**Product**
A corded robot on tracks that scrubs and vacuums private pools: floor, walls and waterline.

**Who and why**
- Owners of pools up to 9 x 4 m who want to stop vacuuming by hand.
- We sell online. Returns come from water in the electronics, machines that won't climb, and parts that owners can't replace.

**Targets**
- 20,000 a year.
- Covers the pool in a 2-hour cycle without being steered.
- Holds at least 2.5 litres of debris, 3 kg when wet, and keeps back 0.2 mm sand.
- Emptied and rinsed without tools. The scrubbing surface, which wears, is also changed without tools.
- Ships whole, with nothing to assemble or adjust. Robot within 480 x 450 x 320 mm and 8.5 kg, without cable.

**Loads and environment**
- Chlorinated or salt water to 4 m deep (0.4 bar), IP68; sun at the poolside.
- Lifted out by hand, still holding water: 150 N at the grip. The water must run out by itself.
- Owners haul it in by the cable: 100 N.
- The 12 mm test finger must not reach the pump's moving parts, even with the robot open for emptying.

**Must work with**
- Our poolside box: 30 V DC, 150 W, trips above 5 A; its button starts and stops the robot.
- Our floating cable: 15 m, 2 x 1 mm², 9 mm across, with an angled M12 plug.

**Cost**
- Shop price about €600, so at most €140 ex works, without box and cable.

**Maker**
- A plastics moulder with hand assembly. One material per mould, and no adhesives that need curing time.

**Design reasoning**

**Heavy enough to sink, light enough to climb**

The wall sets the hardest condition. The robot has to sink, yet hold itself on a vertical face. I aim for 2 to 4 N of weight in water, and let the pump's outflow do the pressing. An outlet of 21 cm² that passes an estimated 11 m³/h gives 1.5 m/s, so the reaction is 3.06 kg/s x 1.46 m/s = 4.5 N. The nozzle leans 32 degrees aft, which splits this into 3.8 N onto the surface and 2.4 N forward. Climbing at 4 N, the tracks need a grip of (4 - 2.4)/3.8 = 0.42. That is plausible for soft lugs on tile, less so on slime. Rear first the jet pushes the robot back down, and even at 2 N it would need (2 + 2.4)/3.8 = 1.2, so by the jet alone it climbs only nose first. Two foam blocks of 0.26 litre each trim the weight. The hollow brush roller is flooded, because its 0.6 litre of air would lift the nose by 6 N.

The pump motor stands upright, with an axial impeller on its shaft. I'd like the debris basket above it, but motor and impeller reach from 45 to 209 mm over the floor and the basket is 149 mm high. Stacked, they pass 350 mm, against a limit of 320. So the basket stands ahead of the pump. Water enters a slot 230 mm wide behind the brush, rises through the basket's floor, passes about 465 cm² of 150 micron cloth and leaves through the lid. To lift out freely, the basket's floor needs a gap of about 0.6 mm round the inlet, and 0.2 mm sand would slip through that. A soft TPE lip welded under the floor closes it. The lip leans up against the inlet, so a clogging basket presses it on harder. A tray that opens underneath would save the lid and its latch, but the owner would have to turn over a wet 8 kg machine.

The impeller is 64 mm across in a 66 mm duct. Sixteen fins below it and fifteen vanes above it leave gaps under 12 mm, and both stay in place when the basket is out.

**Two tracks from one motor**

Two traction motors would steer at will. The second adds 0.4 kg, which the mass limit allows, but also a gearbox and a driver, which the €140 may not. I use one brushed gear motor, 1.5 N m at 110 rpm, and let reversing do the steering. The right track's pinion is loose on a one-tooth dog with 300 degrees of free travel. After each reversal the left track runs 98 mm alone; over a gauge of 348 mm that turns the robot 16 degrees.

A 22:26 gear pair drives a cross shaft at 93 rpm, and its pinions drive ring gears inside the rear wheels, 14:48. That gives 27 rpm, 0.18 m/s, and 1.5 x 26/22 x 48/14 = 6.1 N m before losses, perhaps 5 after them. I estimate the need at 2 N m. At the motor's peak of 1.7 N m the shaft carries 2.0 N m, so a wet pinion sees 2.01/0.014 = 144 N at its teeth. Over 12.3 mm of shared face that is about 21 MPa at the root, a third of acetal's yield; the PP ring gear, with its stouter teeth, sees about 12 MPa of some 30. Fatigue and the dog's blow at each reversal have yet to be worked out. The board limits the motor's current to protect these teeth. Two 608 bearings carry the shaft, and their loads, 320 N at most, are a quarter of the static rating.

The right front wheel drives the brush through the same ring gear, so the brush needs no motor. It turns at 93 rpm and reaches 1.5 mm below the tread, so its blades bend and scrub. All four wheels are one moulding, turning on acetal bushes. The TPU tracks are moulded 0.5% short and stretched on. A tensioner would be one more thing for an owner to adjust.

**Four metres of water**

I could seal the whole hull, but every screw, flap and cable entry would then be a leak. Instead one block of glass-filled PP holds both motors and the board, and the rest floods. It has three shaft seals, one socket and an O-ring round the cover, a 3 mm cord squeezed to 2.4 mm. At depth the pressure pushes the cover onto its seat, but the cover also carries the traction motor, so bending closes the gear mesh. Six ribs 16 mm deep hold this to about 0.2 mm at 0.4 bar (5wL⁴/384EI, L = 123 mm), which takes some 0.15 mm of the 0.35 mm backlash.

Both motors are brushed, for cost. The pump draws 3.6 A and traction 1 A at 24 V, together 110 W. The cable's 30 m of copper is 0.53 ohm and loses 2 V of the 30, which leaves room to pulse down to 24 V.

The chassis and its deck form the suction room, which I expect to stand 3 to 9 kPa below the pool. Lips 5 mm deep hang from the deck inside the chassis' rim, so that the walls can't bow away from the seam.

**What hands pull on**

The grip is a pocket in the nose. Fingers go in and curl up behind a bar 17 mm deep. At 150 N across its 119 mm span the bar sees about 14 MPa, a third of ASA's yield. Hung this way the robot is nose up, so two of its four drain flaps sit in the rear wall. The cable's pull goes into a screwed clamp that straddles a bend in the cable, so the plug doesn't feel it.

The lid has a sprung latch across its front, and the basket lifts out by a folding bail. The scrubbing surface is a soft mat wrapped round the roller and held by barbed tabs. With one material per mould it has to be a separate piece anyway, and that is what lets the owner peel it off.

**Moulds, and putting it together**

At 20,000 a year nearly everything plastic is injection moulded, with walls of mostly 2 to 3 mm and at least 0.6 degrees of draft on most faces. Covers in the sun are mostly ASA; wet inner parts are mostly PP, glass-filled where they must stay stiff. One side frame tool serves both sides, and the wheel tool makes 80,000 a year. Where handle, motor block and side frames meet the PP chassis, holes are slotted, because PP shrinks more. Seats for bearings and seals are moulded small and bored. The mesh is die-cut, and the two shafts are the same turned piece of 316. Joints are screws, snaps, clips, pins, press fits and welds, as nothing may wait for glue.

Motors, bearings, seals, socket and cable are bought. The block is built and leak-tested first, then set on two dowels in the chassis. The cable is laid in from above, its plug goes on the block, and clamp and handle follow. Next come deck, basket, side frames with the brush between them, wheels and tracks. The finished top goes on last, with four screws from below. For service the block's cover comes off downward through a well in the chassis, with board and traction motor on it.

**Against the brief**

- Size: met, 432 x 400 x 290 mm of 480 x 450 x 320.
- Mass: met, 7.5 kg of 8.5.
- Debris: met, about 3 litres against 2.5; with 3 kg in it the bail's bar sees 7 MPa. Sand of 0.2 mm: to be tested. The 150 micron cloth stops it, and the lip closes the gap round the inlet: it is moulded 0.9 mm tighter than the inlet, and the basket can shift by 0.7 mm at most, so 0.9 - 0.7 = 0.2 mm of bite is left on the far side. A run with 0.2 mm sand and a filling basket has to prove it, and the lip adds a piece to the cost.
- Emptying and brush change without tools: met. Nothing to assemble or adjust: met.
- Test finger: met, gaps of at most 11.5 mm.
- Supply: met at rated load, about 120 W and 4 A at the box with the cable's loss. Missed at the board's limits: 6 A for the pump and 1.15 A for traction draw 6.5 A at the box, which trips above 5 A. The pump's limit must come down to 4.5 A.
- 150 N at the grip: the bar bears one lift, at 14 MPa of about 45; its notches and years of lifting aren't in that sum, and need a fatigue check. The load hangs ahead of the screws, so each front one pulls about 145 N out of PP; to be tested.
- 100 N on the cable: to be tested.
- IP68 at 4 m: to be tested, and every block is leak-tested.
- Salt, chlorine and sun: not shown. The latch spring is 304 and must become 316; acetal and NBR need a soak test, and the latch a UV-stable grade.
- Parts owners can replace: the mat by hand, tracks and wheels with a screwdriver; to be tried.
- Draining: to be tested.
- Coverage in 2 hours: to be tested. The inlet passes over 0.23 x 0.18 x 7200 = 300 m², about four times a 9 x 4 m pool 1.5 m deep, but in a zigzag that relies on the waiting track's drag.
- Walls and waterline: to be tested nose first; rear first the jet alone won't carry it up. At the waterline the robot gets heavier as it leaves the water, and this is the thinnest margin. Each 0.1 litre lifted out adds 1 N, so I must work out how high it holds. To climb rear first it needs an upright nozzle: at 2 N, a grip of 2/4.5 = 0.44.
- €140: not costed, and it must be before moulds are ordered. The single traction motor, brushed motors, shared mouldings and PP serve it.

design.py (build123d, millimetres) builds the pieces and their assembly, and ends with product, the parts list, where each made piece names the folder of its shop programs. Its other words: bodies: what moves as one, the first standing still; joins: how the copies of a body hold; joints: a tree, each at 0 in the pose drawn; after: joints that move first; holds_by: the pair that keeps a setting, or hand, or load; stops: copies that meet at the end of a range; couples: gears, screws, belts and cables; followers: pushed along until they touch; rolls: how it runs on the floor; springs: their two ends; cables: drawn only; order: each copy with the way it comes from, and how far; show: about six seconds of the product at work; comes_out: pulls right out; along: threaded on before the wire is fixed; pushed: stays until it is moved on; in_place: wound, tied or threaded where it sits; yearly: how many are made in a year; spec: the ratings, loads, sizes and flows of such a product; turn: leaves its place by turning; drives: what moves each axis; tools: tool points with their payload. Part 1 of 4:

FILE: design.py
"""Corded, tracked pool cleaner: one traction motor, one pump motor, a front brush and a top-loading basket."""

from functools import cache
from math import acos, atan2, cos, degrees, pi, radians, sin, sqrt, tan

from build123d import *
from build123d.topology import topo_explore_connected_faces


# x runs across to the robot's right, y forward to the brush, z up from the pool's floor.
UP, DOWN, AHEAD, AFT = (0, 0, 1), (0, 0, -1), (0, 1, 0), (0, -1, 0)
SIDES = (-1, 1)
DRAFT = 0.6  # degrees, the least on moulded faces
SKIN = 2.5  # wall of the ASA covers
WALL = 3  # wall of the loaded mouldings
PLAY = 0.3  # between mouldings that slip together or run in water
SKIN_R, WALL_R, ROOT_R = 1.2, 1.5, 0.8  # inside radii: half of either wall, and at the roots of ribs and bosses
SHUT_OFF = 4  # degrees, on the edges of openings where a mould's halves shut on each other

# Thread-forming A4 screws: thread, pilot hole, boss, clearance hole
SMALL, MEDIUM, LARGE = (2.9, 2.3, 6.5, 3.3), (3.5, 2.8, 7.5, 4), (4.2, 3.3, 8.6, 4.6)
PIN_D, PIN_BORE, PIN_SEAT = 3, 3.2, 2.95  # ISO 8745 grooved pins: running bore, and the seat that the grooves swell into

# Tracks
AXLE_Y, AXLE_Z = 146, 69
TRACK_X, TRACK_W = 153, 42  # inner edge, width
LUGS_ROUND, LUGS_STRAIGHT = 20, 14.5  # lug pitches round a whole wheel and along one run: 49 lugs
BELT_T, BELT_MID = 3, AXLE_Y / LUGS_STRAIGHT * LUGS_ROUND / pi  # the teeth have one pitch, on the wheels and between them
BELT_IN = BELT_MID - BELT_T / 2
TRACK_FREE = 0.995  # moulded 5 mm shorter than its way round the wheels, which gives about 20 N in each run
MARK_EVERY, MARK_L, MARK_W, MARK_H = 12, 7, 3, 1.5  # wear marks beside every twelfth lug
LUG_ROOT, LUG_TIP, LUG_BEVEL = 7.5, 3.5, 3
COG_ROOT, COG_TIP, COG_H, COG_W = 5.2, 3.2, 2.8, 25.5  # inner teeth, two to a lug

# Wheels; heights run outward from the inner face
WHEEL_X, WHEEL_W, WHEEL_WEB = 154, 40, 25
DRUM_IN, RIM_IN = BELT_IN - 4.7, BELT_IN - 2
CONE_R, CONE_Z, POCKET_R, POCKET_Z, POCKET_TOP = 52.5, 32, 34.2, 32, 41
SPOKES, SPOKE_T, SPOKE_FROM = 20, 1.8, 40
CAP_R, CAP_FLAT, CAP_TOP, CAP_WALL, DIMPLE_R, DIMPLE_DEEP = 35.5, 26, 46, 2, 10, 2.5
BARB_AT, BARB, BARB_W, BARB_T = 33.4, 0.7, 10, 1.5  # the hub cap's four hooks
BUSH_D, BUSH_FLANGE, SPIGOT_D, KEY_W = 26, 34, 21, 3

# Gears, 20 degrees
WET_MODULE, RING_TEETH, PINION_TEETH, RING_TIP, RING_FROM = 2, 48, 14, 46.8, 2
DRY_MODULE, MOTOR_TEETH, SHAFT_TEETH = 1.5, 22, 26
GEAR_W, WET_BACKLASH, DRY_BACKLASH = 14, 0.3, 0.35
JOURNAL_D, JOURNAL_L, BRUSH_BUSH_D = 14, 12, 20  # the pinion's hub runs in the side frame
PINION_ORBIT = WET_MODULE * (RING_TEETH - PINION_TEETH) / 2
DRIVE_ANGLE, BRUSH_ANGLE = 66, -45  # where the pinions stand in their wheels, from straight ahead
DRIVE_Y, DRIVE_Z = -AXLE_Y + PINION_ORBIT * cos(radians(DRIVE_ANGLE)), AXLE_Z + PINION_ORBIT * sin(radians(DRIVE_ANGLE))
BRUSH_Y, BRUSH_Z = AXLE_Y + PINION_ORBIT * cos(radians(BRUSH_ANGLE)), AXLE_Z + PINION_ORBIT * sin(radians(BRUSH_ANGLE))
MOTOR_Z = DRIVE_Z - DRY_MODULE * (MOTOR_TEETH + SHAFT_TEETH) / 2
GEAR_X, GEAR_HUB, GEAR_HUB_L, GEAR_SCREW_X, GEAR_SCREW_D, GEAR_SEAT = -63, 15, 11, -57, 3, 6.8

# Steering. The right track's pinion is loose on a dog, which has to go 300 degrees round after each reversal before it drives again.
# Meanwhile that track stands, held by its own drag and the brush's, and the left one runs 98 mm: the robot turns 16 degrees.
# So it crosses the floor in a zigzag; at a wall it squares up, and the next reversal adds a further turn
DOG_R, DOG_ARC, DOG_FLANGE = 9.1, 30, 2.5

# Shaft, the same for the drive and the brush
SHAFT_D, SHAFT_END, SHAFT_CHAMFER = 8, 171.5, 0.5
END_D, END_FROM, END_RAMP = 7, 117, 15  # the ends are turned down, so that a seal's lip passes clear of groove and flat and rides up a ramp
SHAFT_FLAT, FLAT_FROM = 6.2, 118
CLIP_X, GROOVE_D, GROOVE_W, CLIP_D, CLIP_T = 168.5, 5, 0.75, 11, 0.7  # DIN 6799 5

# Brush. As it turns, its blades, of 50 Shore A, reach 1.5 mm below the tread; bent back so far, they press with about 1.5 N in all.
BRUSH_R, MAT_R, BLADE_ROWS, BLADE_PITCH, BLADE_W, BLADE_T = 46.5, 32, 20, 28.5, 20, 1.6
MAT_L = 4.5 * BLADE_PITCH  # from the middle to either end
MAT_VENT, VENT_STATIONS = 2.5, [BLADE_PITCH * (k + 0.5) for k in range(4)]
CORE_R, CORE_WALL, CORE_HUB, COUPLER_L, COUPLER_STOP = 30, 2, 13, 16, 1
FLOOD_PORTS, FLOOD_FROM, FLOOD_SPOKE, GUTTER_W, GUTTER_DEEP = 6, 11, 4, 5, 0.8  # the roller floods
MAT_STRETCH, MAT_SEAM, MAT_TAB_L, MAT_TAB_T, MAT_BARB = 0.3, 1.2, 11, 2, 1.2

# Side frames and covers; heights run outward from the chassis
HALF = 141  # the chassis' half width
COLLAR_R, COLLAR_H = 65, 11.5
GUIDE_Y, GUIDE_L, GUIDE_H = 58.3, 214, 40  # shelves that the tracks' teeth slide on
POST_AT, POST_D, POST_H = 42, 17, 42
DRIVER_W, DRIVER_H = 10, 12.5  # a screwdriver's way up to the shell's screws
STUDS, STUD_H = [(112, 55), (165, 108)], 8  # y and z of the frames' screws, fore and aft alike
STUD_SLOT = 2.4  # the cups are slots, for the tub shrinks three times as much as the frames; only the stud next to the cross shaft fills its slot
COVER_END, COVER_HALF, COVER_EDGE, COVER_CROWN, COVER_CLEAR, COVER_BEVEL = 109, 60, 53, 58, 65.5, 71.5

# Chassis
FLOOR_Z, RIM_Z, TUB_REAR, TUB_FRONT, TUB_CHAMFER = 14, 162, -181, 121, 17
TRAY_Z, TRAY_FRONT, CHEEK_Z, CHEEK_FRONT = 96, 195, 128, 176
INLET_Y, INLET_W, INLET_L, DUCT_W, DUCT_L, DUCT_TOP = 78, 230, 20, 146, 18, 104
DUCT_NOSE, CHIMNEY_FLARE, LEAD_ANGLE = 1.5, 3, 30  # lead the basket onto the inlet from 5 mm aside
EAR_X, EAR_OUT, EARS_Y, DECK_SCREW_Y, GUSSET_Z, GUSSET_RIB = 148.5, 154, (-90, 90), -10, 139, 6.6
SHAFT_SLOT = 10  # lets the cross shaft drop in
DRAIN_X, DRAIN_Y, DRAIN_W, DRAIN_L, DRAIN_SCREW_Y, DRAIN_PITCH = 70, -8, 72, 18, 11, 56
DRAIN_SLOT_PITCH = DRAIN_W / 3 + 1
REAR_DRAIN_Z, REAR_DRAIN_OUT = 153, 6  # two more drains, lowest when the robot hangs by its handle
DRAIN_BAR = 2.4  # bars across the rear seats carry the flaps against the suction
BLADE_Y, BLADE_SCREWS, BLADE_L, BLADE_GAP = 54, (-110, 0, 110), 270, 2  # floor blade
FLAP_T, FLAP_R = 1.5, 4

# Rear cover, about the rear axle
TAIL_R, TAIL_FROM, TAIL_TO, TAIL_WALL, RECESS_DEEP = 61, 53, -61, 2.7, 4.5
TAIL_CUFF_X, TAIL_CUFF_R = 133, 64
TAIL_FOOT = 55  # below the axle, the cuffs end in a narrow flat that takes the gate
RECESS = [(-86, 38), (-124, -55), (124, -55), (86, 38)]
PADS = [[(-35, 17), (-62, 17), (-90, -34), (-48, -34)], [(16, 17), (-16, 17), (-27, -34), (27, -34)], [(62, 17), (35, 17), (48, -34), (90, -34)]]
RECESS_ANGLE, PAD_ANGLE = -25, -43
TAIL_SCREWS = [(s * 122, z) for s in SIDES for z in (52, 92)]

# Shell, band and lid. A plan is half width, rear, front and corner radius, with bowed sides.
BOW, WIDEST = 3500, 25
TOP_Z, TOP_TILT, BAND_H = 253, 2.5, 24.5
TOP = Plane((0, 0, TOP_Z), x_dir=(1, 0, 0), z_dir=(0, sin(radians(TOP_TILT)), cos(radians(TOP_TILT))))
SHELL_ROWS = [(80, (169.5, -203.8, 201.8, 56.8)), (152, (168.7, -203, 201, 56)), (156, (163.3, -202.1, 199.6, 48.5)), (163, (160, -200.6, 197.1, 45))]
SHELL_SEAM, BAND_FOOT, BAND_TOP = (144.3, -184.6, 177.6, 46), (143, -183.3, 176.3, 45), (136.5, -178, 167, 42)
OPENING, LID = (126.5, -169.5, 157.5, 34), (123.5, -165, 155, 32)
ARCH_Z, ARCH_FLAT, REAR_HEM, FRONT_HEM = 149, 120, 101, 90
REAR_ARCH = [(-66, REAR_HEM), (-54, 104), (-44, 113), (-33, 124), (-21, 134), (-6, 142), (10, 147), (26, ARCH_Z)]  # the lower edge, round a corner
FRONT_ARCH = [(-58, FRONT_HEM), (-50, 93), (-44, 104), (-37, 120), (-27, 131), (-8, 142), (10, 147), (26, ARCH_Z)]
FLANGE_W, TAB_W, LEDGE_Z, LEDGE_W = 13, 14, -10, 10
BAND_SCREWS = [(s * x, y) for s in SIDES for x, y in ((30, -164), (119.5, -95), (121.5, 60))]
GRIP_SCREWS = [(s * 93, 150) for s in SIDES]
BAND_GATE, GATE_ROOM = 10, 0.7  # width of the gate under the band's rear foot, and depth of the shell's pocket for its mark
PANEL_W, PANEL_H, PANEL_Z, PANEL_R, PANEL_LAP = 152, 60, 194, 12, 5
BAR_Z, BAR_H, BAR_OUT = 231, 4, 2.5
GRIP_W, GRIP_Z, GRIP_R, GRIP_BACK, BAY_Y = 156, 184, 20, 150, 158.5
HANDLE_W, HANDLE_H, HANDLE_Z, HANDLE_R, HANDLE_BACK, HANDLE_MOUTH = 154, 36, 133, 11, 123, 205
HANDLE_SCREWS, HANDLE_SEAT = [(s * 130, y) for s in SIDES for y in (132, 159)], 131  # beside the chassis' cheeks
FINGERS_W, FINGERS_REAR, HOLD_REAR, HOLD_FRONT, HOLD_TOP = 120, 154, 178, 190.5, 168  # the fingers curl up through the pocket's roof, behind a bar 17 mm deep
SLEEVE_X, SLEEVE_Y, SLEEVE_Z, SLEEVE_D, SLEEVE_BORE, SLEEVE_H, SCOOP_R = 130.5, 195, 120, 21, 15, 61, 15.5
SLEEVE_SPIGOT, SPIGOT_L = 16.4, 12
NOTCH_FIRST, NOTCH_PITCH, NOTCH_H, NOTCH_DEEP = 16, 15, 4.5, 5

# Lid, hinge and latch, in the plane of the band's top
LID_TOP, LID_EDGE = 0.5, 2
VENTS, VENT_D = [(0, -131), (0, 113), (-83, 146), (83, 146)], 3.5
PUMP_Y = -77
NOZZLE_D, MOUTH_W, MOUTH_L, MOUTH_Y, MOUTH_Z, MOUTH_TILT = 78, 63, 47, -91, 20.5, 34.5
NOZZLE_BLEND, COLLAR_GAP = 2, 0.4  # at its root; from its collar to the flow guide's flange
LID_RIBS, LID_PIP_Y = (-18, -9, 0, 9, 18), 97
LID_RIM, RIM_BOW = (104.5, -35.5, 118.5, 7), 1100
SKIRT_RISE = [(-170, LEDGE_Z + 3.5), (-135, LEDGE_Z - 0.5)]
HINGE_Y, HINGE_Z, HINGE_R, HINGE_HALF, HINGE_FRONT = -162.5, -3, 5, 67, -148.5
HINGE_POST_X, KNUCKLE_W = 60.7, 4
HINGE_SCREWS, TONGUE_Z, TONGUE_FRONT = [(s * 35, -126) for s in SIDES], -9, -120
STOP_L, STOP_H, BAND_RIBS = 100, 4, (-45, -15, 15, 45)  # the open lid's stop
LATCH_Y, LATCH_Z, LATCH_HALF, LATCH_REAR, LATCH_FRONT, LATCH_LIP = 164, -7, 76, 156.2, 172, 13
LID_LUG_X, HOOK_X, HOOK_W, HOOK_BITE, STRIKER_Y = 44, 29, 14, 2, 163
SPRING_Y, SPRING_SEAT, SPRING_D, SPRING_WIRE, SPRING_FREE, CATCH_W = 158.8, -15, 4.8, 0.5, 19, 38
LID_OPEN, LATCH_OPEN = 97, 15

# Deck and basket
DECK_TOP, DECK_FOOT_W, DECK_FOOT_REAR, DECK_TOP_W, DECK_TOP_REAR = -16, 252, -166, 222, -117
DECK_FOOT_FRONT, DECK_TOP_FRONT = 117.5, 116.5  # the front wall stands over the front lip, inside the chassis' rim
LIP_L, LIP_T, LIP_H, LIP_DRAFT = 200, 2.4, 5, 3  # the deck's lips hold the chassis' walls against the suction
WINDOW_X, WINDOW_Y, WINDOW_W, WINDOW_L = 78, -76, 38, 24
WINDOW_FLOOR = SKIN  # shuts each window, so that the suction doesn't act on the float under it
FLOAT_W, FLOAT_L, FLOAT_H, FLOAT_TOP = 54, 66, 76, 230  # they leave the robot 2 to 4 N heavy in water, which its jet carries up a wall
DECK_VENTS = [(s * 38, -109) for s in SIDES]
DUCT_D, DUCT_FOOT, GUIDE_Z = 66, 184, 243
GUIDE_D, GUIDE_FLANGE, GUIDE_BORE, GUIDE_UP, GUIDE_DOWN, GUIDE_EAR, VANES, VANE_T, GUIDE_HUB = 68, 78, 61.5, 10, 18, 43.5, 15, 1.8, 14
BASKET_Y, BASKET_W, BASKET_L, BASKET_WALL, BASKET_STEP, BASKET_FLOOR, BASKET_TAPER, BASKET_LEDGE = 40.5, 200, 139, 2, 220, 92, 3, 4
BASKET_FLANGE = (107, -36.3, 121, 9)
RAMP_H, RAMP_FROM_CORNER = 22, 12  # ribs that lead the collar into the deck
PANE_FROM, PANE_TO, PANE_POST, PANE_MARGIN, PANE_R = 124, 208, 14, 9, 2
FLOOR_PANE_Y, FLOOR_PANE_W, FLOOR_PANE_L, MESH_T, MESH_LAP = 19, 152, 52, 0.3, 3
CHIMNEY_TOP, CHECK_SCREWS, CHECK_SCREW_Y = 116, (-55, 0, 55), 59
INLET_LIP_H, INLET_LIP_LAND = 3, 4  # its height in the chimney's flare, and the width of its weld
BAIL_W, BAIL_H, BAIL_GRIP = 4, 8, 14

# Motor block
BLOCK_W, BLOCK_REAR, BLOCK_FRONT, BLOCK_R = 188, -156, -42, 12  # the dry room
BLOCK_Y, BLOCK_L = (BLOCK_REAR + BLOCK_FRONT) / 2, BLOCK_FRONT - BLOCK_REAR
COVER_Z, CORD, CORD_ROOM, CORD_GROOVE, BLOCK_FLANGE, FLANGE_T = 37, 3, 2.4, 3.9, 14.5, 3.5
JOINT_Z, ROOF_Z = COVER_Z + CORD_ROOM, DRIVE_Z + WALL / 2
BLOCK_SCREWS = [(x, y) for x in (-64, 0, 64) for y in (BLOCK_REAR - 10, BLOCK_FRONT + 10)] + [(s * (BLOCK_W / 2 + 10), BLOCK_Y + y) for s in SIDES for y in (-50, 0, 50)]
WELL, WELL_RIM = BLOCK_FLANGE + 0.8, BLOCK_FLANGE + 3.5  # the cover lies in a well of the chassis, open from below
MOUNTS = [(s * 119, BLOCK_Y + y) for s in SIDES for y in (-20, 30)]
DOWEL_Y, DOWEL_D, DOWEL_H, MOUNT_SLOT = DRIVE_Y - 2, 8, 7, 1.6  # two posts of the chassis locate the block under its shaft: one in a hole, one in a slot
COVER_RIB_T, COVER_RIB_H = 3, 16
BEARING_D, BEARING_W, BEARING_X, SEAL_X = 22, 7, 81.5, 89  # bearing 608 and seal 8 x 22 x 7
SEAT_D, SEAT_END, SEAT_TOP = 21.95, 96.7, 12.5  # their seats are bored
TRACTION_X, TRACTION_D, GEARBOX_L, CAN_L, TRACTION_SHAFT, TRACTION_FLAT_L, TRACTION_PCD, TRACTION_PILOT = -55, 36, 39.5, 57, 20, 15, 28, 22
PLATE_W, PLATE_T, CRADLE_Z = 42, 4, MOTOR_Z - 14.5
PILOT_D, PILOT_H, MOTOR_FLAT, TAB_AT = 25, 2.5, 7, 14
PUMP_D, PUMP_L, PUMP_Z, PUMP_PCD, PUMP_SHAFT, PUMP_FLAT_L, TOWER_T, SEAL_LIFT = 63, 106, 156, 46, 50, 14, 3.5, 5
MOTOR_BOSS, PEG_D, PEG_L, CLAW_H = 14, 3.1, 4, 21  # the cover presses the pump motor up onto four pegs, so that no screw pierces the dry room
TRACTION_FACE, PUMP_FACE = (TRACTION_PCD, 3, 7), (PUMP_PCD, 4, 8)  # bolt circle, thread and its depth
IMPELLER_D, IMPELLER_HUB, IMPELLER_BLADES, IMPELLER_SWEEP, IMPELLER_RISE, IMPELLER_T = 64, 15, 3, 90, 11, 2.2
GUARD_FINS, GUARD_R, GUARD_W, GUARD_T, DUCT_PILOT = 16, 32, 6, 2.8, 5
SOCKET_X, SOCKET_Y, SOCKET_D, SOCKET_FACE, SOCKET_TAIL, SOCKET_CUPS = 66, -70, 16, 4, 15, 4  # M12 A panel socket, IEC 61076-2-101
MATE_D, MATE_L, ARM_Z, ARM_L, ARM_TURN = 12, 8.5, 26, 29, 40  # its angled plug
BOARD_X, BOARD_Y, BOARD_Z, BOARD_W, BOARD_L, BOARD_T, BOARD_R, BOARD_HOLES, BOARD_HOLE = 63, -77, 45, 52, 60, 1.6, 2, (44, 52), 3.2
PLUGS = {"supply": (5, 24), "pump": (-20, 0), "traction": (3, -24)}  # on the board; each is of another kind, so that no two leads can be swapped
PLUG_PINS = {"supply": (7.92, 1.7), "pump": (3.96, 1.7), "traction": (2.5, 1)}  # pitch and hole of JST B2P3-VH, B2P-VH and B2B-XH-A
PLUG_SIZES = {"supply": (11.8, 8.5, 16), "pump": (7.9, 8.5, 16), "traction": (7.4, 5.8, 10)}  # mated
BAG_X, BAG_Y, BAG_W, BAG_L, BAG_H = -63, -75, 36, 50, 8  # desiccant

# Supply cable. A metre displaces 64 g and weighs 58 g, with 18 g of copper in a foamed jacket
CABLE_D, CABLE_COLLAR, COLLAR_KEY = 9, 15, 6
ENTRY_X, ENTRY_Z = 113, 104.3  # where it enters the chassis
BEND_R, BEND_END, BEND_TURN = 3 * CABLE_D, 26, 30  # from the sleeve it bends aft and inward, under the clamp
CLAMP_W, CLAMP_FROM, CLAMP_L = 14, 11, 16
CLAMP_SCREWS = [(s * 11.5, -CLAMP_FROM - CLAMP_L / 2) for s in SIDES]
BEND_AT = Location((SLEEVE_X, SLEEVE_Y, SLEEVE_Z), -BEND_TURN)


def slope(height, angle=DRAFT):
    return height * tan(radians(angle))


def peg(at, way, d, length, draft=DRAFT):
    """A round pin or hole that narrows along its way; with a negative draft it widens."""
    place = Plane(at, z_dir=way)
    return Solid.make_cone(d / 2, d / 2 - slope(length, draft), length, place) if draft else Solid.make_cylinder(d / 2, length, place)


def boss(seats, way, screw, length):
    """Screw bosses, from their seats along the screws' way."""
    return [peg(seat, way, screw[2], length, -DRAFT) for seat in seats]


def pilot(seats, way, screw, depth):
    return [peg(seat, way, screw[1], depth) for seat in seats]


def level(z, x=0, y=0, way=UP):
    return Plane((x, y, z), x_dir=(1, 0, 0), z_dir=way)


def block(plane, width, length, radius, height, draft=DRAFT):
    """A drafted block with round corners that stands on the plane."""
    with BuildPart() as part:
        for rise in (0, height):
            less = slope(rise, draft)
            with BuildSketch(plane.offset(rise)):
                if radius:
                    RectangleRounded(width - 2 * less, length - 2 * less, max(radius - less, 0.3))
                else:
                    Rectangle(width - 2 * less, length - 2 * less)
        loft(ruled=True)
    return part.part


def slot(plane, length, width, height, draft=DRAFT):
    """A drafted block with round ends, long along the plane's x."""
    return block(plane, length, width, width / 2 - 0.05, height, draft)


def web(start, end, z, height, thick=SKIN):
    """A drafted wall between two points of the plan, from z upward."""
    run = Vector(end) - Vector(start)
    return block(Plane(Vector(*start, z) + run / 2, x_dir=run, z_dir=UP), run.length, thick, 0, height)


def rib(plane, points, height, draft=DRAFT):
    """A drafted polygon that stands on the plane."""
    with BuildPart() as part:
        with BuildSketch(plane) as foot:
            Polygon(*points, align=None)
        extrude(foot.sketch, height, dir=plane.z_dir, taper=draft)
    return part.part


def turned(points):
    """A profile of (radius, height) points, revolved about z; a third size rounds that corner."""
    with BuildPart() as part:
        with BuildSketch(Plane.XZ) as section:
            Polygon(*[point[:2] for point in points], align=None)
            for x, z, radius in [point for point in points if len(point) == 3]:
                fillet(section.vertices().sort_by_distance((x, z))[0], radius)
        revolve(axis=Axis.Z)
    return part.part


def inside_edges(builder, z=None, where=lambda middle: True):
    """The sharp inside edges of a part: all, or those at that height, or those whose middle lies in some place."""
    solid = builder.solid()

    def is_notch(edge):
        at = edge @ 0.5
        normals = [Face(face).normal_at(at) for face in topo_explore_connected_faces(edge, solid)]
        return normals[0].get_angle(normals[-1]) > 30 and solid.is_inside(at + (normals[0] - normals[-1]) / 10)

    return builder.edges().filter_by(lambda edge: where(edge @ 0.5) and (z is None or all(abs((edge @ t).Z - z) < 0.01 for t in (0, 0.5, 1)))).filter_by(is_notch)


def plan(sizes, inset=0, bow=BOW, widest=WIDEST):
    """Four bowed sides, joined by round corners."""
    half, rear, front, r, bow = sizes[0] - inset, sizes[1] + inset, sizes[2] - inset, sizes[3] - inset, bow - inset
    side, corners = Vector(half - bow, widest), []
    for y, way in ((rear, 1), (front, -1)):
        end = Vector(0, y + way * bow)
        chord = end - side
        centre = (side + end) / 2 + Vector(chord.Y, -chord.X).normalized() * way * sqrt((bow - r) ** 2 - chord.length**2 / 4)
        a, b = (centre - end).normalized(), (centre - side).normalized()
        corners.append([centre + v * r for v in (a, (a + b).normalized(), b)][::way])
    right = [Vector(0, rear), *corners[0], Vector(half, widest), *corners[1], Vector(0, front)]
    ring = right[1:] + [Vector(-p.X, p.Y) for p in right[-2::-1]] + [right[1]]
    return Face(Wire([Edge.make_three_point_arc(*ring[k : k + 3]) for k in range(0, 16, 2)]))


def stack(*faces):
    """The body through several outlines, straight between them."""
    return Solid.make_loft([face.outer_wire() for face in faces], ruled=True)


def plan_wall(sizes, inset, z, height, draft=DRAFT, bow=BOW, widest=WIDEST):
    """A plan drawn up or down from z, narrowing by its draft; its sides keep their bow."""
    less = slope(abs(height), draft)
    return stack(Pos(0, 0, z) * plan(sizes, inset, bow, widest), Pos(0, 0, z + height) * plan(sizes, inset + less, bow + less, widest))


def radial(radius, angle):
    return Vector(radius * cos(angle), radius * sin(angle))


def teeth(module, count, root, tip, thinner):
    """Involute outline with a tooth on +x."""
    pitch = module * count / 2
    base = pitch * cos(radians(20))
    involute = lambda r: tan(acos(base / r)) - acos(base / r)
    half = lambda r: (pi * module / 2 - thinner) / (2 * pitch) + involute(pitch) - involute(max(r, base))
    foot, edges = max(root, base), []
    for k in range(count):
        at, step = 2 * pi * k / count, 2 * pi / count
        rise, fall = ([radial(r, at + s * half(r)) for r in (root, foot, (foot + tip) / 2, tip)] for s in SIDES)
        edges += [Edge.make_line(*rise[:2])] if root < base else []
        edges += [Edge.make_three_point_arc(*rise[1:]), Edge.make_line(rise[3], fall[3]), Edge.make_three_point_arc(*fall[:0:-1])]
        edges += [Edge.make_line(fall[1], fall[0])] if root < base else []
        edges.append(Edge.make_line(fall[0], radial(root, at + step - half(root))))
    return Face(Wire(edges))


def spur(module, count, backlash, true_at):
    """A spur gear's drafted body, GEAR_W wide on z = 0; its teeth have their share of the backlash at z = true_at."""
    pitch = module * count / 2
    return stack(*[Pos(0, 0, z) * teeth(module, count, pitch - 1.25 * module - slope(z), pitch + module - slope(z), backlash / 2 + 2.2 * slope(z - true_at)) for z in (0, GEAR_W)])


def d_bore(z, length, d=END_D, flat=SHAFT_FLAT, play=0.05, draft=0):
    """Bore for a shaft whose flat looks along +x; it opens by its draft from z on, either way."""
    with BuildPart() as bore:
        with BuildSketch(level(z)):
            Circle((d + play) / 2)
            with Locations((flat + play / 2, 0)):
                Rectangle(d, d, mode=Mode.SUBTRACT)
        extrude(amount=length, taper=-draft)
    return bore.part


def lead_in(z, d, way, size=0.5):
    """Chamfer at the mouth of a bore on the z axis."""
    return peg((0, 0, z), way, d + 2 * size, 2 * size, 45)


# ---------------------------------------------------------------- shell, band and lid


@cache
def shell_body(inset=0):
    """The shell as a solid, so far under its surface."""
    rows = [Pos(0, 0, z - inset / 2) * plan(sizes, inset) for z, sizes in SHELL_ROWS]
    return stack(*rows, TOP.offset(-BAND_H - inset) * plan(SHELL_SEAM, 0.8 * inset))


@cache
def hems():
    """What lies under the shell's lower edge: the arches over the tracks, the hems at both ends, the gap at the cable sleeve."""
    with BuildPart() as under:
        with BuildSketch(Plane.YZ):
            Polygon((-300, 0), (300, 0), (300, FRONT_HEM), (ARCH_FLAT, FRONT_HEM), (ARCH_FLAT, ARCH_Z), (-ARCH_FLAT, ARCH_Z), (-ARCH_FLAT, REAR_HEM), (-300, REAR_HEM), align=None)
        extrude(amount=300, both=True)
        for way, curve in ((-1, REAR_ARCH), (1, FRONT_ARCH)):
            for s in SIDES:
                outward, along = Vector(s, way).normalized(), Vector(s, -way).normalized()
                points = [outward * 185 + along * u + (0, 0, z) for u, z in (*curve, (ARCH_FLAT, ARCH_Z), (ARCH_FLAT, 0), (curve[0][0], 0), curve[0])]
                edge = [Edge.make_spline(points[:-4], [along, along], scale=False), *Wire.make_polygon(points[-5:], close=False).edges()]
                add(Solid.extrude(Face(Wire(edge)), outward * 200))
        with BuildSketch(Plane.XZ.offset(-(SLEEVE_Y - 21))) as gap:
            x, top = SLEEVE_X - SCOOP_R, SLEEVE_Z + WALL + 0.6
            Polygon((x - 16, 0), (x - 16, FRONT_HEM), (x - slope(top - FRONT_HEM, SHUT_OFF), FRONT_HEM), (x, top), (300, top), (300, 0), align=None)
            fillet(gap.vertices().sort_by_distance((x, FRONT_HEM))[0], 11)
        extrude(amount=-118)
        add(block(level(0, x, SLEEVE_Y - 10), 12, 18, 0, top, 0))  # clears the cable clamp
    return under.part


def scoop(grow=0):
    """The hollow behind the cable sleeve."""
    return peg((SLEEVE_X, SLEEVE_Y + 1, SLEEVE_Z - 5), UP, 2 * (SCOOP_R + grow) - 1, 110, -1)


def grip_notch():
    with BuildPart() as notch:
        with BuildSketch(Plane.XZ.offset(-(GRIP_BACK - 8))) as mouth:
            lean = slope(120, 2)
            Polygon((-GRIP_W / 2, GRIP_Z), (GRIP_W / 2, GRIP_Z), (GRIP_W / 2 + lean, GRIP_Z + 120), (-GRIP_W / 2 - lean, GRIP_Z + 120), align=None)
            fillet(mouth.vertices().group_by(Axis.Y)[0], GRIP_R)
        extrude(amount=-150)
    return notch.part


def rear_window(grow=0, draft=-DRAFT):
    return block(Plane((0, -175, PANEL_Z), x_dir=(1, 0, 0), z_dir=AFT), PANEL_W + 2 * grow, PANEL_H + 2 * grow, PANEL_R + grow, 110, draft)


def front_window():
    return block(Plane((0, 190, HANDLE_Z), x_dir=(1, 0, 0), z_dir=AHEAD), HANDLE_W, HANDLE_H, HANDLE_R, 100, -DRAFT)


HINGE_AT = TOP.from_local_coords((0, HINGE_Y, HINGE_Z))
LATCH_AT = TOP.from_local_coords((0, LATCH_Y, LATCH_Z))
SHELL_SEATS = [(s * EAR_X, y, RIM_Z + WALL) for s in SIDES for y in EARS_Y]


def make_shell():
    with BuildPart() as room:
        add(shell_body(SKIN))
        fillet(room.faces().sort_by(Axis.Z)[-1].edges(), SKIN_R)
        add(scoop(SKIN), mode=Mode.SUBTRACT)
    with BuildPart() as bosses:  # take the screws that come up through chassis and deck
        add(boss(SHELL_SEATS, UP, LARGE, 60))
        for x, y, z in SHELL_SEATS:
            add(block(level(z + 60, x + (8 if x > 0 else -8), y, DOWN), 13, 3.4, 0, 57))
        add(shell_body(SKIN / 2), mode=Mode.INTERSECT)
    with BuildPart() as pilots:
        add(pilot(SHELL_SEATS, UP, LARGE, 36))
        add(shell_body(SKIN - 0.4), mode=Mode.INTERSECT)
    with BuildPart() as bar:  # drip bar over the rear panel
        add(block(Plane((0, -182, BAR_Z), x_dir=(1, 0, 0), z_dir=AFT), PANEL_W + 1, BAR_H + 1, BAR_H / 2 + 0.3, 12, 6))
        add(Pos(0, -BAR_OUT, 0) * shell_body(), mode=Mode.INTERSECT)
    with BuildPart() as shell:
        add([shell_body(), bar.part])
        add(scoop(), mode=Mode.SUBTRACT)
        add(room.part, mode=Mode.SUBTRACT)
        add(TOP.location * (plan_wall(BAND_FOOT, SKIN + 0.6, -BAND_H - 1, 3, 15) - plan_wall(BAND_FOOT, SKIN + 2.8, -BAND_H - 2, 5, -4) - bay(SKIN + 1)))  # locates the band
        add(TOP.location * block(level(-BAND_H, y=BAND_FOOT[1] + 1.2, way=DOWN), BAND_GATE + 2, 2.8, 0.5, GATE_ROOM, SHUT_OFF), mode=Mode.SUBTRACT)  # clears the band's gate mark
        with BuildSketch(TOP.offset(-BAND_H - SKIN - 0.5)):  # opening, with tabs for the band's screws and the hinge posts
            add(plan(SHELL_SEAM, FLANGE_W))
            for x, y in BAND_SCREWS + GRIP_SCREWS + [(s * HINGE_POST_X, HINGE_Y) for s in SIDES]:
                lengthwise = abs(y) > abs(x)
                with Locations((x, y + (10 if y > 0 else -10)) if lengthwise else (x + (10 if x > 0 else -10), y)):
                    SlotCenterToCenter(20, TAB_W - 2, rotation=90 * lengthwise, mode=Mode.SUBTRACT)
            with Locations((0, HINGE_Y - 10)):  # at the rear they join into a shelf
                Rectangle(2 * HINGE_POST_X, 20 + TAB_W - 2, mode=Mode.SUBTRACT)
            with Locations(*BAND_SCREWS, *GRIP_SCREWS):
                Circle(MEDIUM[3] / 2)
        extrude(amount=SKIN + 1, mode=Mode.SUBTRACT)
        for s in SIDES:  # hinge posts
            at = Vector(s * HINGE_POST_X, HINGE_AT.Y, HINGE_AT.Z)
            add(block(level(at.Z - 22.5, at.X, at.Y), KNUCKLE_W - 0.4, 7.6, 0, 22.5, 0.7))
            add(peg(at - (1.5, 0, 0), (1, 0, 0), 6.6, 3, 0))
            add(peg(at - (4, 0, 0), (1, 0, 0), PIN_BORE, 8, 0), mode=Mode.SUBTRACT)
        add(bosses.part)
        add(pilots.part, mode=Mode.SUBTRACT)
        for cut in (hems(), grip_notch(), rear_window(), front_window()):
            add(cut, mode=Mode.SUBTRACT)
    return shell.part


def make_rear_panel():
    with BuildPart() as flange:  # welded to the inside of the shell
        add(rear_window(PANEL_LAP))
        add(shell_body(SKIN + 0.03), mode=Mode.INTERSECT)
    with BuildPart() as hollow:
        add(rear_window(-SKIN - PLAY, DRAFT))
        add(shell_body(SKIN), mode=Mode.INTERSECT)
    with BuildPart() as panel:
        add(rear_window(-0.1, DRAFT))
        add(shell_body(), mode=Mode.INTERSECT)
        add(flange.part)
        add([shell_body(SKIN + 2), hollow.part], mode=Mode.SUBTRACT)
    return panel.part


def grip_body(grow=0):
    with BuildPart() as bowl:
        add(block(level(GRIP_Z - PLAY - grow, y=GRIP_BACK + 50), GRIP_W + 2 * grow, 100 + 2 * grow, 0, 70, -2))
        fillet(bowl.edges().filter_by(lambda e: e.center().Z < GRIP_Z + 50 and e.center().Y < GRIP_BACK + 70), GRIP_R - 2 + grow)
    return bowl.part


def make_grip():
    """Finger scoop under the latch."""
    with BuildPart() as grip:
        add(grip_body(SKIN))
        split(bisect_by=TOP.offset(-BAND_H - SKIN), keep=Keep.BOTTOM)
        with BuildSketch(TOP.offset(-BAND_H - SKIN)):  # ears under the band's front screws
            with Locations((0, GRIP_SCREWS[0][1] + 3)):
                RectangleRounded(2 * GRIP_SCREWS[1][0] + TAB_W, TAB_W + 8, 5)
            with Locations(*GRIP_SCREWS):
                Circle(MEDIUM[3] / 2, mode=Mode.SUBTRACT)
        extrude(amount=-SKIN)
        add(grip_body(), mode=Mode.SUBTRACT)
        add(Pos(0, -PLAY, 0.5) * shell_body(SKIN), mode=Mode.INTERSECT)
    return grip.part


def handle_body(grow=0):
    with BuildPart() as pocket:
        add(block(Plane((0, HANDLE_MOUTH, HANDLE_Z), x_dir=(1, 0, 0), z_dir=AFT), HANDLE_W + 2 * grow, HANDLE_H + 2 * grow, HANDLE_R + grow, HANDLE_MOUTH - HANDLE_BACK - WALL + grow, 1))
        fillet(pocket.edges().group_by(Axis.Y)[0], 5 + grow)
    return pocket.part


def handle_brace(y, top):
    """A wall across the handle, which runs out into both flanges."""
    middle, tip, shoulder = HANDLE_SEAT + WALL / 2, HANDLE_SCREWS[-1][0] - 6, HANDLE_W / 2 - 7
    half = [(shoulder, HANDLE_Z - HANDLE_H / 2 - WALL - 1), (tip, middle - 1), (tip, middle + 1), (shoulder, top)]
    with BuildPart() as brace:
        with BuildSketch(Plane.YZ) as section:
            with Locations((y, middle)):
                thick, thin = WALL / 2 + 0.2, WALL / 2 + 0.2 - slope(40)
                Polygon((-thick, 0), (-thin, -40), (thin, -40), (thick, 0), (thin, 40), (-thin, 40), align=None)
            with Locations((HANDLE_BACK + WALL / 2, middle)):  # the flange that it is rooted in
                Rectangle(y - HANDLE_BACK + WALL, WALL, align=(Align.MIN, Align.CENTER))
            fillet(section.vertices().filter_by(lambda v: abs(v.X - y) < WALL and 1 < abs(v.Y - middle) < WALL), WALL_R)
        extrude(amount=HALF, both=True)
        with BuildSketch(Plane.XZ):
            Polygon(*half, *[(-x, z) for x, z in half[::-1]], align=None)
        extrude(amount=2 * TRAY_FRONT, both=True, mode=Mode.INTERSECT)
    return brace.part


def make_handle():
    """Deep pocket with a bar over its mouth, by which the robot is lifted out. Two braces carry the load out to the chassis' cheeks."""
    middle, roof, rear = HANDLE_SEAT + WALL / 2, HANDLE_Z + HANDLE_H / 2, HANDLE_BACK + WALL / 2
    with BuildPart() as handle:
        for y in (HANDLE_MOUTH, rear):
            less = slope(HANDLE_MOUTH - y, 1) - WALL
            w, h = HANDLE_W / 2 - less, HANDLE_H / 2 - less
            half = [(w - slope(h, 1), HANDLE_Z - h), (w, middle), (w - slope(h, 1), HANDLE_Z + h)]
            with BuildSketch(Plane.XZ.offset(-y)) as section:
                Polygon(*half, *[(-x, z) for x, z in half[::-1]], align=None)
                fillet([v for v in section.vertices() if abs(v.Y - middle) > 1], HANDLE_R - less)
        loft(ruled=True)
        add([handle_brace(rear, roof + WALL + 0.5), handle_brace(FINGERS_REAR - WALL / 2, HOLD_TOP)])
        add(block(level(roof, y=(FINGERS_REAR - 1 + HOLD_FRONT) / 2), FINGERS_W + 2 * WALL, HOLD_FRONT - FINGERS_REAR + 1, 1, HOLD_TOP - roof, 1))
        with BuildSketch(level(HANDLE_SEAT)):
            front = HANDLE_SCREWS[-1][1] + 7
            with Locations((0, (rear + front) / 2)):
                RectangleRounded(2 * HANDLE_SCREWS[-1][0] + 13, front - rear, 5)
            with Locations(*HANDLE_SCREWS):
                SlotCenterToCenter(MOUNT_SLOT, LARGE[3], mode=Mode.SUBTRACT)
        extrude(amount=WALL)
        fillet(inside_edges(handle).filter_by_position(Axis.X, -HANDLE_W / 2 - 2 * WALL, HANDLE_W / 2 + 2 * WALL), SKIN_R)
        add(handle_body(), mode=Mode.SUBTRACT)
        add(block(level(roof - 3, y=(FINGERS_REAR + HOLD_REAR) / 2), FINGERS_W - 0.6, HOLD_REAR - FINGERS_REAR, 3, 22, -DRAFT), mode=Mode.SUBTRACT)
        with Locations((0, (HOLD_REAR + HOLD_FRONT) / 2, roof + WALL)):  # the bar is cored from above
            with GridLocations(FINGERS_W / 4 + 0.5, 0, 4, 1):
                add(block(level(0), FINGERS_W / 4 - 2, HOLD_FRONT - HOLD_REAR - 2 * WALL, 1, HOLD_TOP - roof, -DRAFT), mode=Mode.SUBTRACT)
        fillet(inside_edges(handle, roof + WALL), ROOT_R)
        add(Pos(0, 0, HANDLE_Z - 40) * Solid.extrude(plan(SHELL_ROWS[1][1], SKIN + 1.3), (0, 0, 80)), mode=Mode.INTERSECT)
    return handle.part


def bay(grow=0):
    """The band steps back behind the latch."""
    return block(level(-BAND_H - 3, y=BAY_Y + 30), GRIP_W + 3 + 2 * grow, 60 + 2 * grow, 8 + grow, 32, -DRAFT)


def latch_room(grow=0):
    """Over the ledge, the band is open for the latch."""
    return block(level(LEDGE_Z - grow, y=BAY_Y + 10), GRIP_W + 3.6 + 2 * grow, 40, 0, 12 + grow, -DRAFT)


def seat_notch():
    """Lets the seat of the latch's spring through the ledge."""
    return block(level(SPRING_SEAT - SKIN - 1, y=BAY_Y + 2), CATCH_W, 20, 0, 12, -SHUT_OFF)


def bar_notch():
    """The lid's cut-out for the hinge bar."""
    return block(level(LID_TOP + 1, y=HINGE_FRONT - 14, way=DOWN), 2 * HINGE_HALF + 3.4, 30.4, 2, LID_TOP - LEDGE_Z + 2, SHUT_OFF)


def drafted(x, z, width, way=DOWN):
    """A slab that gives a lug at x its draft, from z on."""
    return block(level(z, x, 0, way), width, 400, 0, 32, 1)


def band_body(inset=0):
    return stack(Pos(0, 0, -BAND_H - inset) * plan(BAND_FOOT, 0.7 * inset), Pos(0, 0, -inset) * plan(BAND_TOP, 0.8 * inset))


def make_band():
    with BuildPart() as recess:  # the wall round the lid, from behind
        add(plan_wall(OPENING, -SKIN, 1, LEDGE_Z - SKIN - 1, 2))
        fillet(recess.edges().group_by(Axis.Z)[0], SKIN_R + SKIN)
        add(plan_wall(OPENING, LEDGE_W - 2.2, LEDGE_Z - 1, -BAND_H - LEDGE_Z + 1.3))  # inner skirt
        fillet(inside_edges(recess), SKIN_R)
    with BuildPart() as hollow:
        add(band_body(SKIN))
        add(recess.part, mode=Mode.SUBTRACT)
        fillet(hollow.faces().sort_by(Axis.Z)[-1].edges(), SKIN_R)
        add([bay(SKIN), latch_room(SKIN - 0.5)], mode=Mode.SUBTRACT)
        add([block(level(-2, x, HINGE_Y - 9.5, DOWN), 1.8, 23, 0, BAND_H - 5) for x in BAND_RIBS], mode=Mode.SUBTRACT)  # ribs behind the lid's stop
    with BuildPart() as stop:
        add(block(level(LEDGE_Z, y=HINGE_Y + 1.6), STOP_L, 2.7, 0, STOP_H, 2))  # the open lid's hinge bar wedges between this ridge
        add(block(level(LEDGE_Z, y=HINGE_Y - HINGE_R - 1.85), STOP_L, 3, 0, -LEDGE_Z - 1.2, 1))  # and this pad, which spares pins and posts
        add(block(level(LEDGE_Z, y=HINGE_Y - 3, way=DOWN), STOP_L, 8, 0, 1, 0))
        fillet(inside_edges(stop, LEDGE_Z), ROOT_R)
    with BuildPart() as band:
        add(band_body())
        fillet(band.edges().group_by(Axis.Z)[-1], 1.5)
        add(plan_wall(OPENING, 0, 1, LEDGE_Z - 1, 2), mode=Mode.SUBTRACT)  # the lid sinks in to a ledge
        fillet(band.faces().sort_by(Axis.Z)[-1].inner_wires()[0].edges(), 1)
        fillet(inside_edges(band, LEDGE_Z), SKIN_R)
        add(hollow.part, mode=Mode.SUBTRACT)
        add(plan_wall(OPENING, LEDGE_W + 0.15, -BAND_H, BAND_H + LEDGE_Z + 1), mode=Mode.SUBTRACT)
        add(bay(), mode=Mode.SUBTRACT)
        add([latch_room(), seat_notch()], mode=Mode.SUBTRACT)
        for s in SIDES:  # strikers for the latch, and slots for the hinge posts
            add(block(level(-BAND_H, s * HOOK_X, (BAY_Y + STRIKER_Y - 1) / 2), HOOK_W + 4, STRIKER_Y - BAY_Y + 1, 0, SKIN, 3))
            add(block(level(-BAND_H, s * HINGE_POST_X, HINGE_Y + 2), KNUCKLE_W + 3, 16, 1, BAND_H + LEDGE_Z + 1), mode=Mode.SUBTRACT)
        add([block(level(LEDGE_Z, s * (OPENING[0] - 1.3), LID_PIP_Y), 3, 2, 0, -LEDGE_Z - 2, 2) for s in SIDES])  # pips that centre the lid
        add(stop.part)
        seats = [(x, y, -BAND_H) for x, y in BAND_SCREWS + GRIP_SCREWS]
        add(boss(seats, UP, MEDIUM, BAND_H + LEDGE_Z - 1))
        add(pilot(seats, UP, MEDIUM, BAND_H + LEDGE_Z - 2), mode=Mode.SUBTRACT)
    return band.part


def oval(width, length, fullness):
    """A closed curve between an ellipse (2) and a rectangle."""
    bend = lambda v: abs(v) ** (2 / fullness) * (1 if v > 0 else -1)
    turns = [2 * pi * (k + 0.5) / 16 for k in range(16)]
    return Face(Wire([Edge.make_spline([Vector(width / 2 * bend(sin(t)), -length / 2 * bend(cos(t))) for t in turns], periodic=True, parameters=list(range(17)))]))


def nozzle_body(inset=0):
    root = Pos(0, PUMP_Y + 1 - 0.2 * inset, LID_TOP - 1 - 0.8 * inset) * oval(NOZZLE_D + 1 - 1.8 * inset, NOZZLE_D + 1 - 1.8 * inset, 2)
    mouth = Pos(0, MOUTH_Y, MOUTH_Z) * Rot(MOUTH_TILT, 0, 0) * Pos(0, 0, inset / 25) * oval(MOUTH_W - 1.7 * inset, MOUTH_L - 1.7 * inset, 2.35)
    return stack(root, mouth)

def make_lid():
    under, rim = LID_TOP - SKIN, dict(bow=RIM_BOW, widest=BASKET_Y)
    with BuildPart() as collar:  # shuts on the flow guide's flange
        with Locations((0, PUMP_Y + 0.5, under)):
            r = (NOZZLE_D + 1.5) / 2
            add(turned([(0, 1), (r + 2, 1), (r + 2, 0), (r, 0, SKIN_R), (r - slope(13, 1), -13), (0, -13)]))
        split(bisect_by=Plane(TOP.location.inverse() * Pos(0, 0, GUIDE_Z + SKIN + COLLAR_GAP)), keep=Keep.TOP)
    with BuildPart() as lid:
        add(plan_wall(LID, 0, LEDGE_Z, LID_TOP - LEDGE_Z, 2))
        fillet(lid.edges().group_by(Axis.Z)[-1], LID_EDGE)
        add(plan_wall(LID, SKIN - 0.3, LEDGE_Z - 1, under - LEDGE_Z + 1, 2), mode=Mode.SUBTRACT)
        fillet(inside_edges(lid, under), SKIN_R)
        with BuildSketch(Plane.YZ):  # the skirt rises at the rear, where it swings over the ledge
            Polygon(*SKIRT_RISE, (SKIRT_RISE[0][0], SKIRT_RISE[1][1]), align=None)
        extrude(amount=LID[0] + 1, both=True, mode=Mode.SUBTRACT)
        add(bar_notch(), mode=Mode.SUBTRACT)
        drop = DECK_TOP + SKIN + PLAY - under - 1
        add(plan_wall(LID_RIM, 0, under + 1, drop, 1, **rim) - plan_wall(LID_RIM, 2, under + 2, drop - 2, -1, **rim))  # closes the basket
        fillet(inside_edges(lid, under), ROOT_R)
        add(collar.part)
        add(nozzle_body())
        fillet(lid.faces().filter_by(Plane.XY).sort_by(Axis.Z)[-1].inner_wires()[0].edges(), NOZZLE_BLEND)
        add(peg((0, PUMP_Y + 0.5, under - 14), UP, NOZZLE_D - 2.3, 13.8, 1), mode=Mode.SUBTRACT)
        add([block(level(under + 1, x, LID[2] - SKIN - 1, DOWN), 1.4, 4, 0, 6, 1) for x in LID_RIBS])  # stiffen the edge behind the latch
        add(nozzle_body(SKIN), mode=Mode.SUBTRACT)
        with Locations(*[(x, y, LID_TOP - 1) for x, y in VENTS]):  # let the air out
            Cylinder(VENT_D / 2, 2 * SKIN, mode=Mode.SUBTRACT)
        seats = [(x, y, TONGUE_Z) for x, y in HINGE_SCREWS]
        add(boss(seats, UP, SMALL, under - TONGUE_Z + 1))
        add(pilot(seats, UP, SMALL, under - TONGUE_Z + 0.8), mode=Mode.SUBTRACT)
        add(block(level(under + 1, y=HINGE_FRONT + 2.2, way=DOWN), STOP_L + 10, 1.7, 0, under + 1 - TONGUE_Z))  # heel on the hinge bar's tongue
        fillet(inside_edges(lid, under).filter_by_position(Axis.Y, HINGE_FRONT + 3, TONGUE_FRONT), ROOT_R)
        for s in SIDES:  # lugs for the latch, with a nose that its lip rests on
            with BuildSketch(Plane.YZ.offset(s * LID_LUG_X)):
                with Locations((LATCH_Y, LATCH_Z)):
                    Circle(3.6)
                Polygon((LID[2] - 2, LEDGE_Z + PLAY), (LATCH_Y - 3, LEDGE_Z + PLAY), (LATCH_FRONT - 2.5, -LATCH_LIP), (LATCH_FRONT - 3, 0.8 * -LATCH_LIP + 0.2 * under),
                        (LATCH_Y + 3, LATCH_Z), (LATCH_Y, LATCH_Z + 3), (LID[2] - 2, LATCH_Z + 2), align=None)
                with Locations((LATCH_Y, LATCH_Z)):
                    Circle(PIN_BORE / 2, mode=Mode.SUBTRACT)
            extrude(amount=(KNUCKLE_W - PLAY) / 2, both=True)
        with BuildSketch(Plane.YZ):  # seat of the latch spring
            front, tip = LID[2], SPRING_Y + SPRING_D / 2 + 1
            Polygon((front - SKIN + 0.1, LEDGE_Z + 1), (front - 0.3, LEDGE_Z + 1), (front, LEDGE_Z), (front + slope(LEDGE_Z - SPRING_SEAT, SHUT_OFF), SPRING_SEAT), (tip, SPRING_SEAT), (tip, SPRING_SEAT - SKIN), (front - 2, SPRING_SEAT - SKIN), align=None)
        extrude(amount=CATCH_W / 4, both=True)
        add(peg((0, SPRING_Y, SPRING_SEAT), UP, SPRING_D - 2 * SPRING_WIRE - 0.4, 3, 5))
    return lid.part


def make_hinge_bar():
    top = HINGE_Z + HINGE_R
    with BuildPart() as knuckles:
        with BuildSketch(Plane.YZ):
            with Locations((HINGE_Y, HINGE_Z)):
                Circle(HINGE_R - 1.2)
            Polygon((HINGE_Y, HINGE_Z - 3.5), (HINGE_FRONT - 2, HINGE_Z - 3.5), (HINGE_FRONT - 2, top - 1), (HINGE_Y, top - 1), align=None)
            with Locations((HINGE_Y, HINGE_Z)):
                Circle(PIN_SEAT / 2, mode=Mode.SUBTRACT)
        extrude(amount=HINGE_HALF + 1, both=True)
    with BuildPart() as bar:
        with BuildSketch(Plane.YZ) as section:
            Polygon((HINGE_Y - HINGE_R, HINGE_Z + 0.3), (HINGE_Y - HINGE_R, top), (HINGE_FRONT - PLAY, top), (HINGE_FRONT, TONGUE_Z), (TONGUE_FRONT, TONGUE_Z), (TONGUE_FRONT, TONGUE_Z - WALL),
                    (HINGE_FRONT - WALL, TONGUE_Z - WALL), (HINGE_FRONT - WALL - PLAY, top - WALL), (HINGE_Y - 3, top - WALL), (HINGE_Y - 3.1, HINGE_Z), align=None)
            fillet(section.vertices().sort_by_distance((HINGE_Y - HINGE_R, top))[0], HINGE_R - 0.5)
            fillet(section.vertices().sort_by_distance((HINGE_Y - 3, top - WALL))[0], 1.6)
            fillet(section.vertices().sort_by_distance((HINGE_FRONT, top))[0], 2)
            fillet(section.vertices().sort_by_distance((HINGE_FRONT - WALL, top - WALL))[0], WALL_R)
            fillet(section.vertices().sort_by_distance((HINGE_FRONT, TONGUE_Z))[0], SKIN_R)
        extrude(amount=HINGE_HALF, both=True)
        with BuildSketch():  # the bar in plan, with its tongue under the lid
            with Locations((0, HINGE_FRONT)):
                Rectangle(2 * HINGE_HALF, 2 * (HINGE_FRONT - HINGE_Y), align=(Align.CENTER, Align.MAX))
            with Locations((0, (HINGE_FRONT - 2 + TONGUE_FRONT) / 2)):
                RectangleRounded(2 * HINGE_HALF - 8, TONGUE_FRONT - HINGE_FRONT + 2, 1.5)
            with Locations(*HINGE_SCREWS):
                Circle(SMALL[3] / 2, mode=Mode.SUBTRACT)
        extrude(amount=top - TONGUE_Z + WALL, both=True, mode=Mode.INTERSECT)
        for s in SIDES:
            add([knuckles.part & drafted(s * HINGE_POST_X + k * (KNUCKLE_W + PLAY), top, KNUCKLE_W) for k in SIDES])  # one on either side of the post
            with BuildSketch(Plane.YZ.offset(s * HINGE_POST_X)):
                with Locations((HINGE_Y, HINGE_Z)):
                    Circle(3.6)
                Polygon((HINGE_Y, HINGE_Z), (HINGE_Y + 0.6, top - 1.15), (HINGE_Y - 1.3, top - 1.15), (HINGE_Y - 1.2, top + 1), (HINGE_Y - 8, top + 1), (HINGE_Y - 8, HINGE_Z - 2), align=None)
            extrude(amount=KNUCKLE_W / 2 + PLAY, both=True, mode=Mode.SUBTRACT)
    return bar.part


def make_latch():
    under, catch, arm = LID_TOP - SKIN, -BAND_H - 0.5, STRIKER_Y + 0.6
    with BuildPart() as hooks:  # they catch under the band's strikers, below the pivot, and have a lead-in
        with BuildSketch(Plane.YZ):
            Polygon((arm + 0.3, under + 1), (arm, catch), (STRIKER_Y - HOOK_BITE, catch), (STRIKER_Y - HOOK_BITE, catch - 1), (arm + 0.5, catch - 6), (arm + 2.6, catch - 6), (arm + 3.2, under + 1), align=None)
        extrude(amount=LATCH_HALF, both=True)
    with BuildPart() as knuckles:
        with BuildSketch(Plane.YZ):
            with Locations((LATCH_Y, LATCH_Z)):
                Circle(3.6)
            Polygon((LATCH_Y - 3.6, LATCH_Z), (LATCH_Y + 3.6, LATCH_Z), (LATCH_Y + 3.8, under + 1), (LATCH_Y - 3.8, under + 1), align=None)
            with Locations((LATCH_Y, LATCH_Z)):
                Circle(PIN_SEAT / 2, mode=Mode.SUBTRACT)
        extrude(amount=LATCH_HALF, both=True)
    with BuildPart() as latch:
        with BuildSketch(Plane.YZ) as section:
            Polygon((LATCH_REAR, under), (LATCH_FRONT - 5, under), (LATCH_FRONT - 2.5, -LATCH_LIP), (LATCH_FRONT, -LATCH_LIP), (LATCH_FRONT - 3, LID_TOP), (LATCH_REAR, LID_TOP), align=None)
            fillet(section.vertices().group_by(Axis.Y)[-1], 1.2)
        extrude(amount=LATCH_HALF, both=True)
        for s in SIDES:
            add([hooks.part & drafted(s * HOOK_X, under + 1, HOOK_W), knuckles.part & drafted(s * (LID_LUG_X + KNUCKLE_W), under + 1, KNUCKLE_W + 0.1)])
        add(peg((0, SPRING_Y, under), DOWN, SPRING_D - 2 * SPRING_WIRE - 0.6, 2.5, 10))
    return latch.part


def make_latch_spring():
    with BuildPart() as spring:
        with BuildSketch():
            Circle(SPRING_D / 2)
            Circle(SPRING_D / 2 - SPRING_WIRE, mode=Mode.SUBTRACT)
        extrude(amount=LID_TOP - SKIN - SPRING_SEAT)
    return spring.part


def make_sleeve():
    """Bend guard. The cable's maker threads it on before he moulds the plugs."""
    r, bore, (x, y) = SLEEVE_D / 2, SLEEVE_BORE / 2, CLAMP_SCREWS[1]
    with BuildPart() as foot:  # a spigot that is open for the cable, and two lugs under the clamp
        add(peg((0, 0, 0), DOWN, SLEEVE_SPIGOT, SPIGOT_L))
        with BuildSketch():
            Polygon((-r + 1, -4.4), (-x - 4, y + 2), (-x, y), (x, y), (x + 4, y + 2), (r - 1, -4.4), align=None)
            with Locations(*CLAMP_SCREWS):
                Circle(4.5)
                Circle(MEDIUM[3] / 2, mode=Mode.SUBTRACT)
            with Locations((0, -CLAMP_FROM - CLAMP_L / 2)):
                Rectangle(CLAMP_W + 2 * PLAY, CLAMP_L + PLAY, mode=Mode.SUBTRACT)
        extrude(amount=-WALL)
        add(block(level(0, y=-r, way=DOWN), CABLE_D + 2 * PLAY, 2 * r - 4, 0, SPIGOT_L, -DRAFT), mode=Mode.SUBTRACT)
    with BuildPart() as sleeve:
        add(turned([(0, 0), (r, 0), (r - 0.3, SLEEVE_H - 1), (r - 1.3, SLEEVE_H), (0, SLEEVE_H)]))
        add(Rot(0, 0, -BEND_TURN) * foot.part)
        add(peg((0, 0, SLEEVE_H), DOWN, SLEEVE_BORE, SLEEVE_H + SPIGOT_L, 0.7), mode=Mode.SUBTRACT)
        with BuildSketch(Plane.YZ):  # notches let it bend
            for s in SIDES:
                with Locations(*[(s * (r + 2), NOTCH_FIRST + NOTCH_PITCH * (k + (1 - s) / 6)) for k in range(3)]):
                    SlotOverall(2 * (NOTCH_DEEP + 2), NOTCH_H)
        extrude(amount=r, both=True, mode=Mode.SUBTRACT)
    return sleeve.part


def saddle(less=0):
    """The inside of the cable's bend, as a roll."""
    return peg((-CLAMP_W, -BEND_END, ENTRY_Z + BEND_R - SLEEVE_Z), (1, 0, 0), 2 * (BEND_R - less) - CABLE_D - PLAY, 2 * CLAMP_W, 0)


def make_cable_clamp():
    """Straddles the cable's bend, and takes its pull when the robot is hauled in; its ears hold the sleeve's lugs."""
    y, legs = CLAMP_SCREWS[0][1], SLEEVE_Z - TRAY_Z - WALL
    with BuildPart() as clamp:
        add(block(level(0, y=y, way=DOWN), CLAMP_W, CLAMP_L, 0, legs))
        with BuildSketch():
            with Locations((0, y)):
                RectangleRounded(2 * CLAMP_SCREWS[1][0] + 9, CLAMP_L, 5)
            with Locations(*CLAMP_SCREWS):
                Circle(MEDIUM[3] / 2, mode=Mode.SUBTRACT)
        extrude(amount=WALL)
        add(block(level(-legs, y=y), CABLE_D + 2 * PLAY, 2 * CLAMP_L, 0, legs) - saddle(), mode=Mode.SUBTRACT)
        add(block(level(WALL, y=y, way=DOWN), CLAMP_W - 2 * SKIN, CLAMP_L - 2 * SKIN, 1, legs) & saddle(SKIN), mode=Mode.SUBTRACT)
    return clamp.part


# ---------------------------------------------------------------- tracks, wheels and brush


def track_stations(per_lug):
    """Places along the track, from the top of the rear wheel on; x points outward."""
    run, bend, axle = round(LUGS_STRAIGHT * 2), LUGS_ROUND, AXLE_Y * TRACK_FREE
    half = [Location((axle * (2 * k / run - 1), 0, 0), 90) for k in range(run)] + [Location((axle, 0, 0), 90 - 180 * k / bend) for k in range(bend)]
    return (half + [Rot(0, 0, 180) * place for place in half])[:: 2 // per_lug]


def make_track():
    """At its free length, so that it is drawn into the wheels that stretch it."""
    inner, outer = (BELT_MID * TRACK_FREE + s * BELT_T / 2 for s in SIDES)
    with BuildPart() as lug:
        with BuildSketch():
            Polygon((outer - 1, -LUG_ROOT / 2), (AXLE_Z, -LUG_TIP / 2), (AXLE_Z, LUG_TIP / 2), (outer - 1, LUG_ROOT / 2), align=None)
        extrude(amount=TRACK_W)
        chamfer(lug.faces().sort_by(Axis.X)[-1].edges().filter_by(Axis.Y), LUG_BEVEL)
    with BuildPart() as track:
        with BuildSketch():
            SlotCenterToCenter(2 * AXLE_Y * TRACK_FREE, 2 * outer)
            SlotCenterToCenter(2 * AXLE_Y * TRACK_FREE, 2 * inner, mode=Mode.SUBTRACT)
        extrude(amount=TRACK_W)
        with Locations(*track_stations(1)):
            add(lug.part)
        with Locations(*track_stations(1)[1::MARK_EVERY]):
            with Locations((outer, MARK_L / 2, COG_W - MARK_W / 2)):
                Box(2 * MARK_H, MARK_L, MARK_W)
        with BuildSketch():
            with Locations(*track_stations(2)):
                Polygon((inner + 0.4, COG_ROOT / 2), (inner - COG_H, COG_TIP / 2), (inner - COG_H, -COG_TIP / 2), (inner + 0.4, -COG_ROOT / 2), align=None)
        extrude(amount=COG_W)
    return track.part
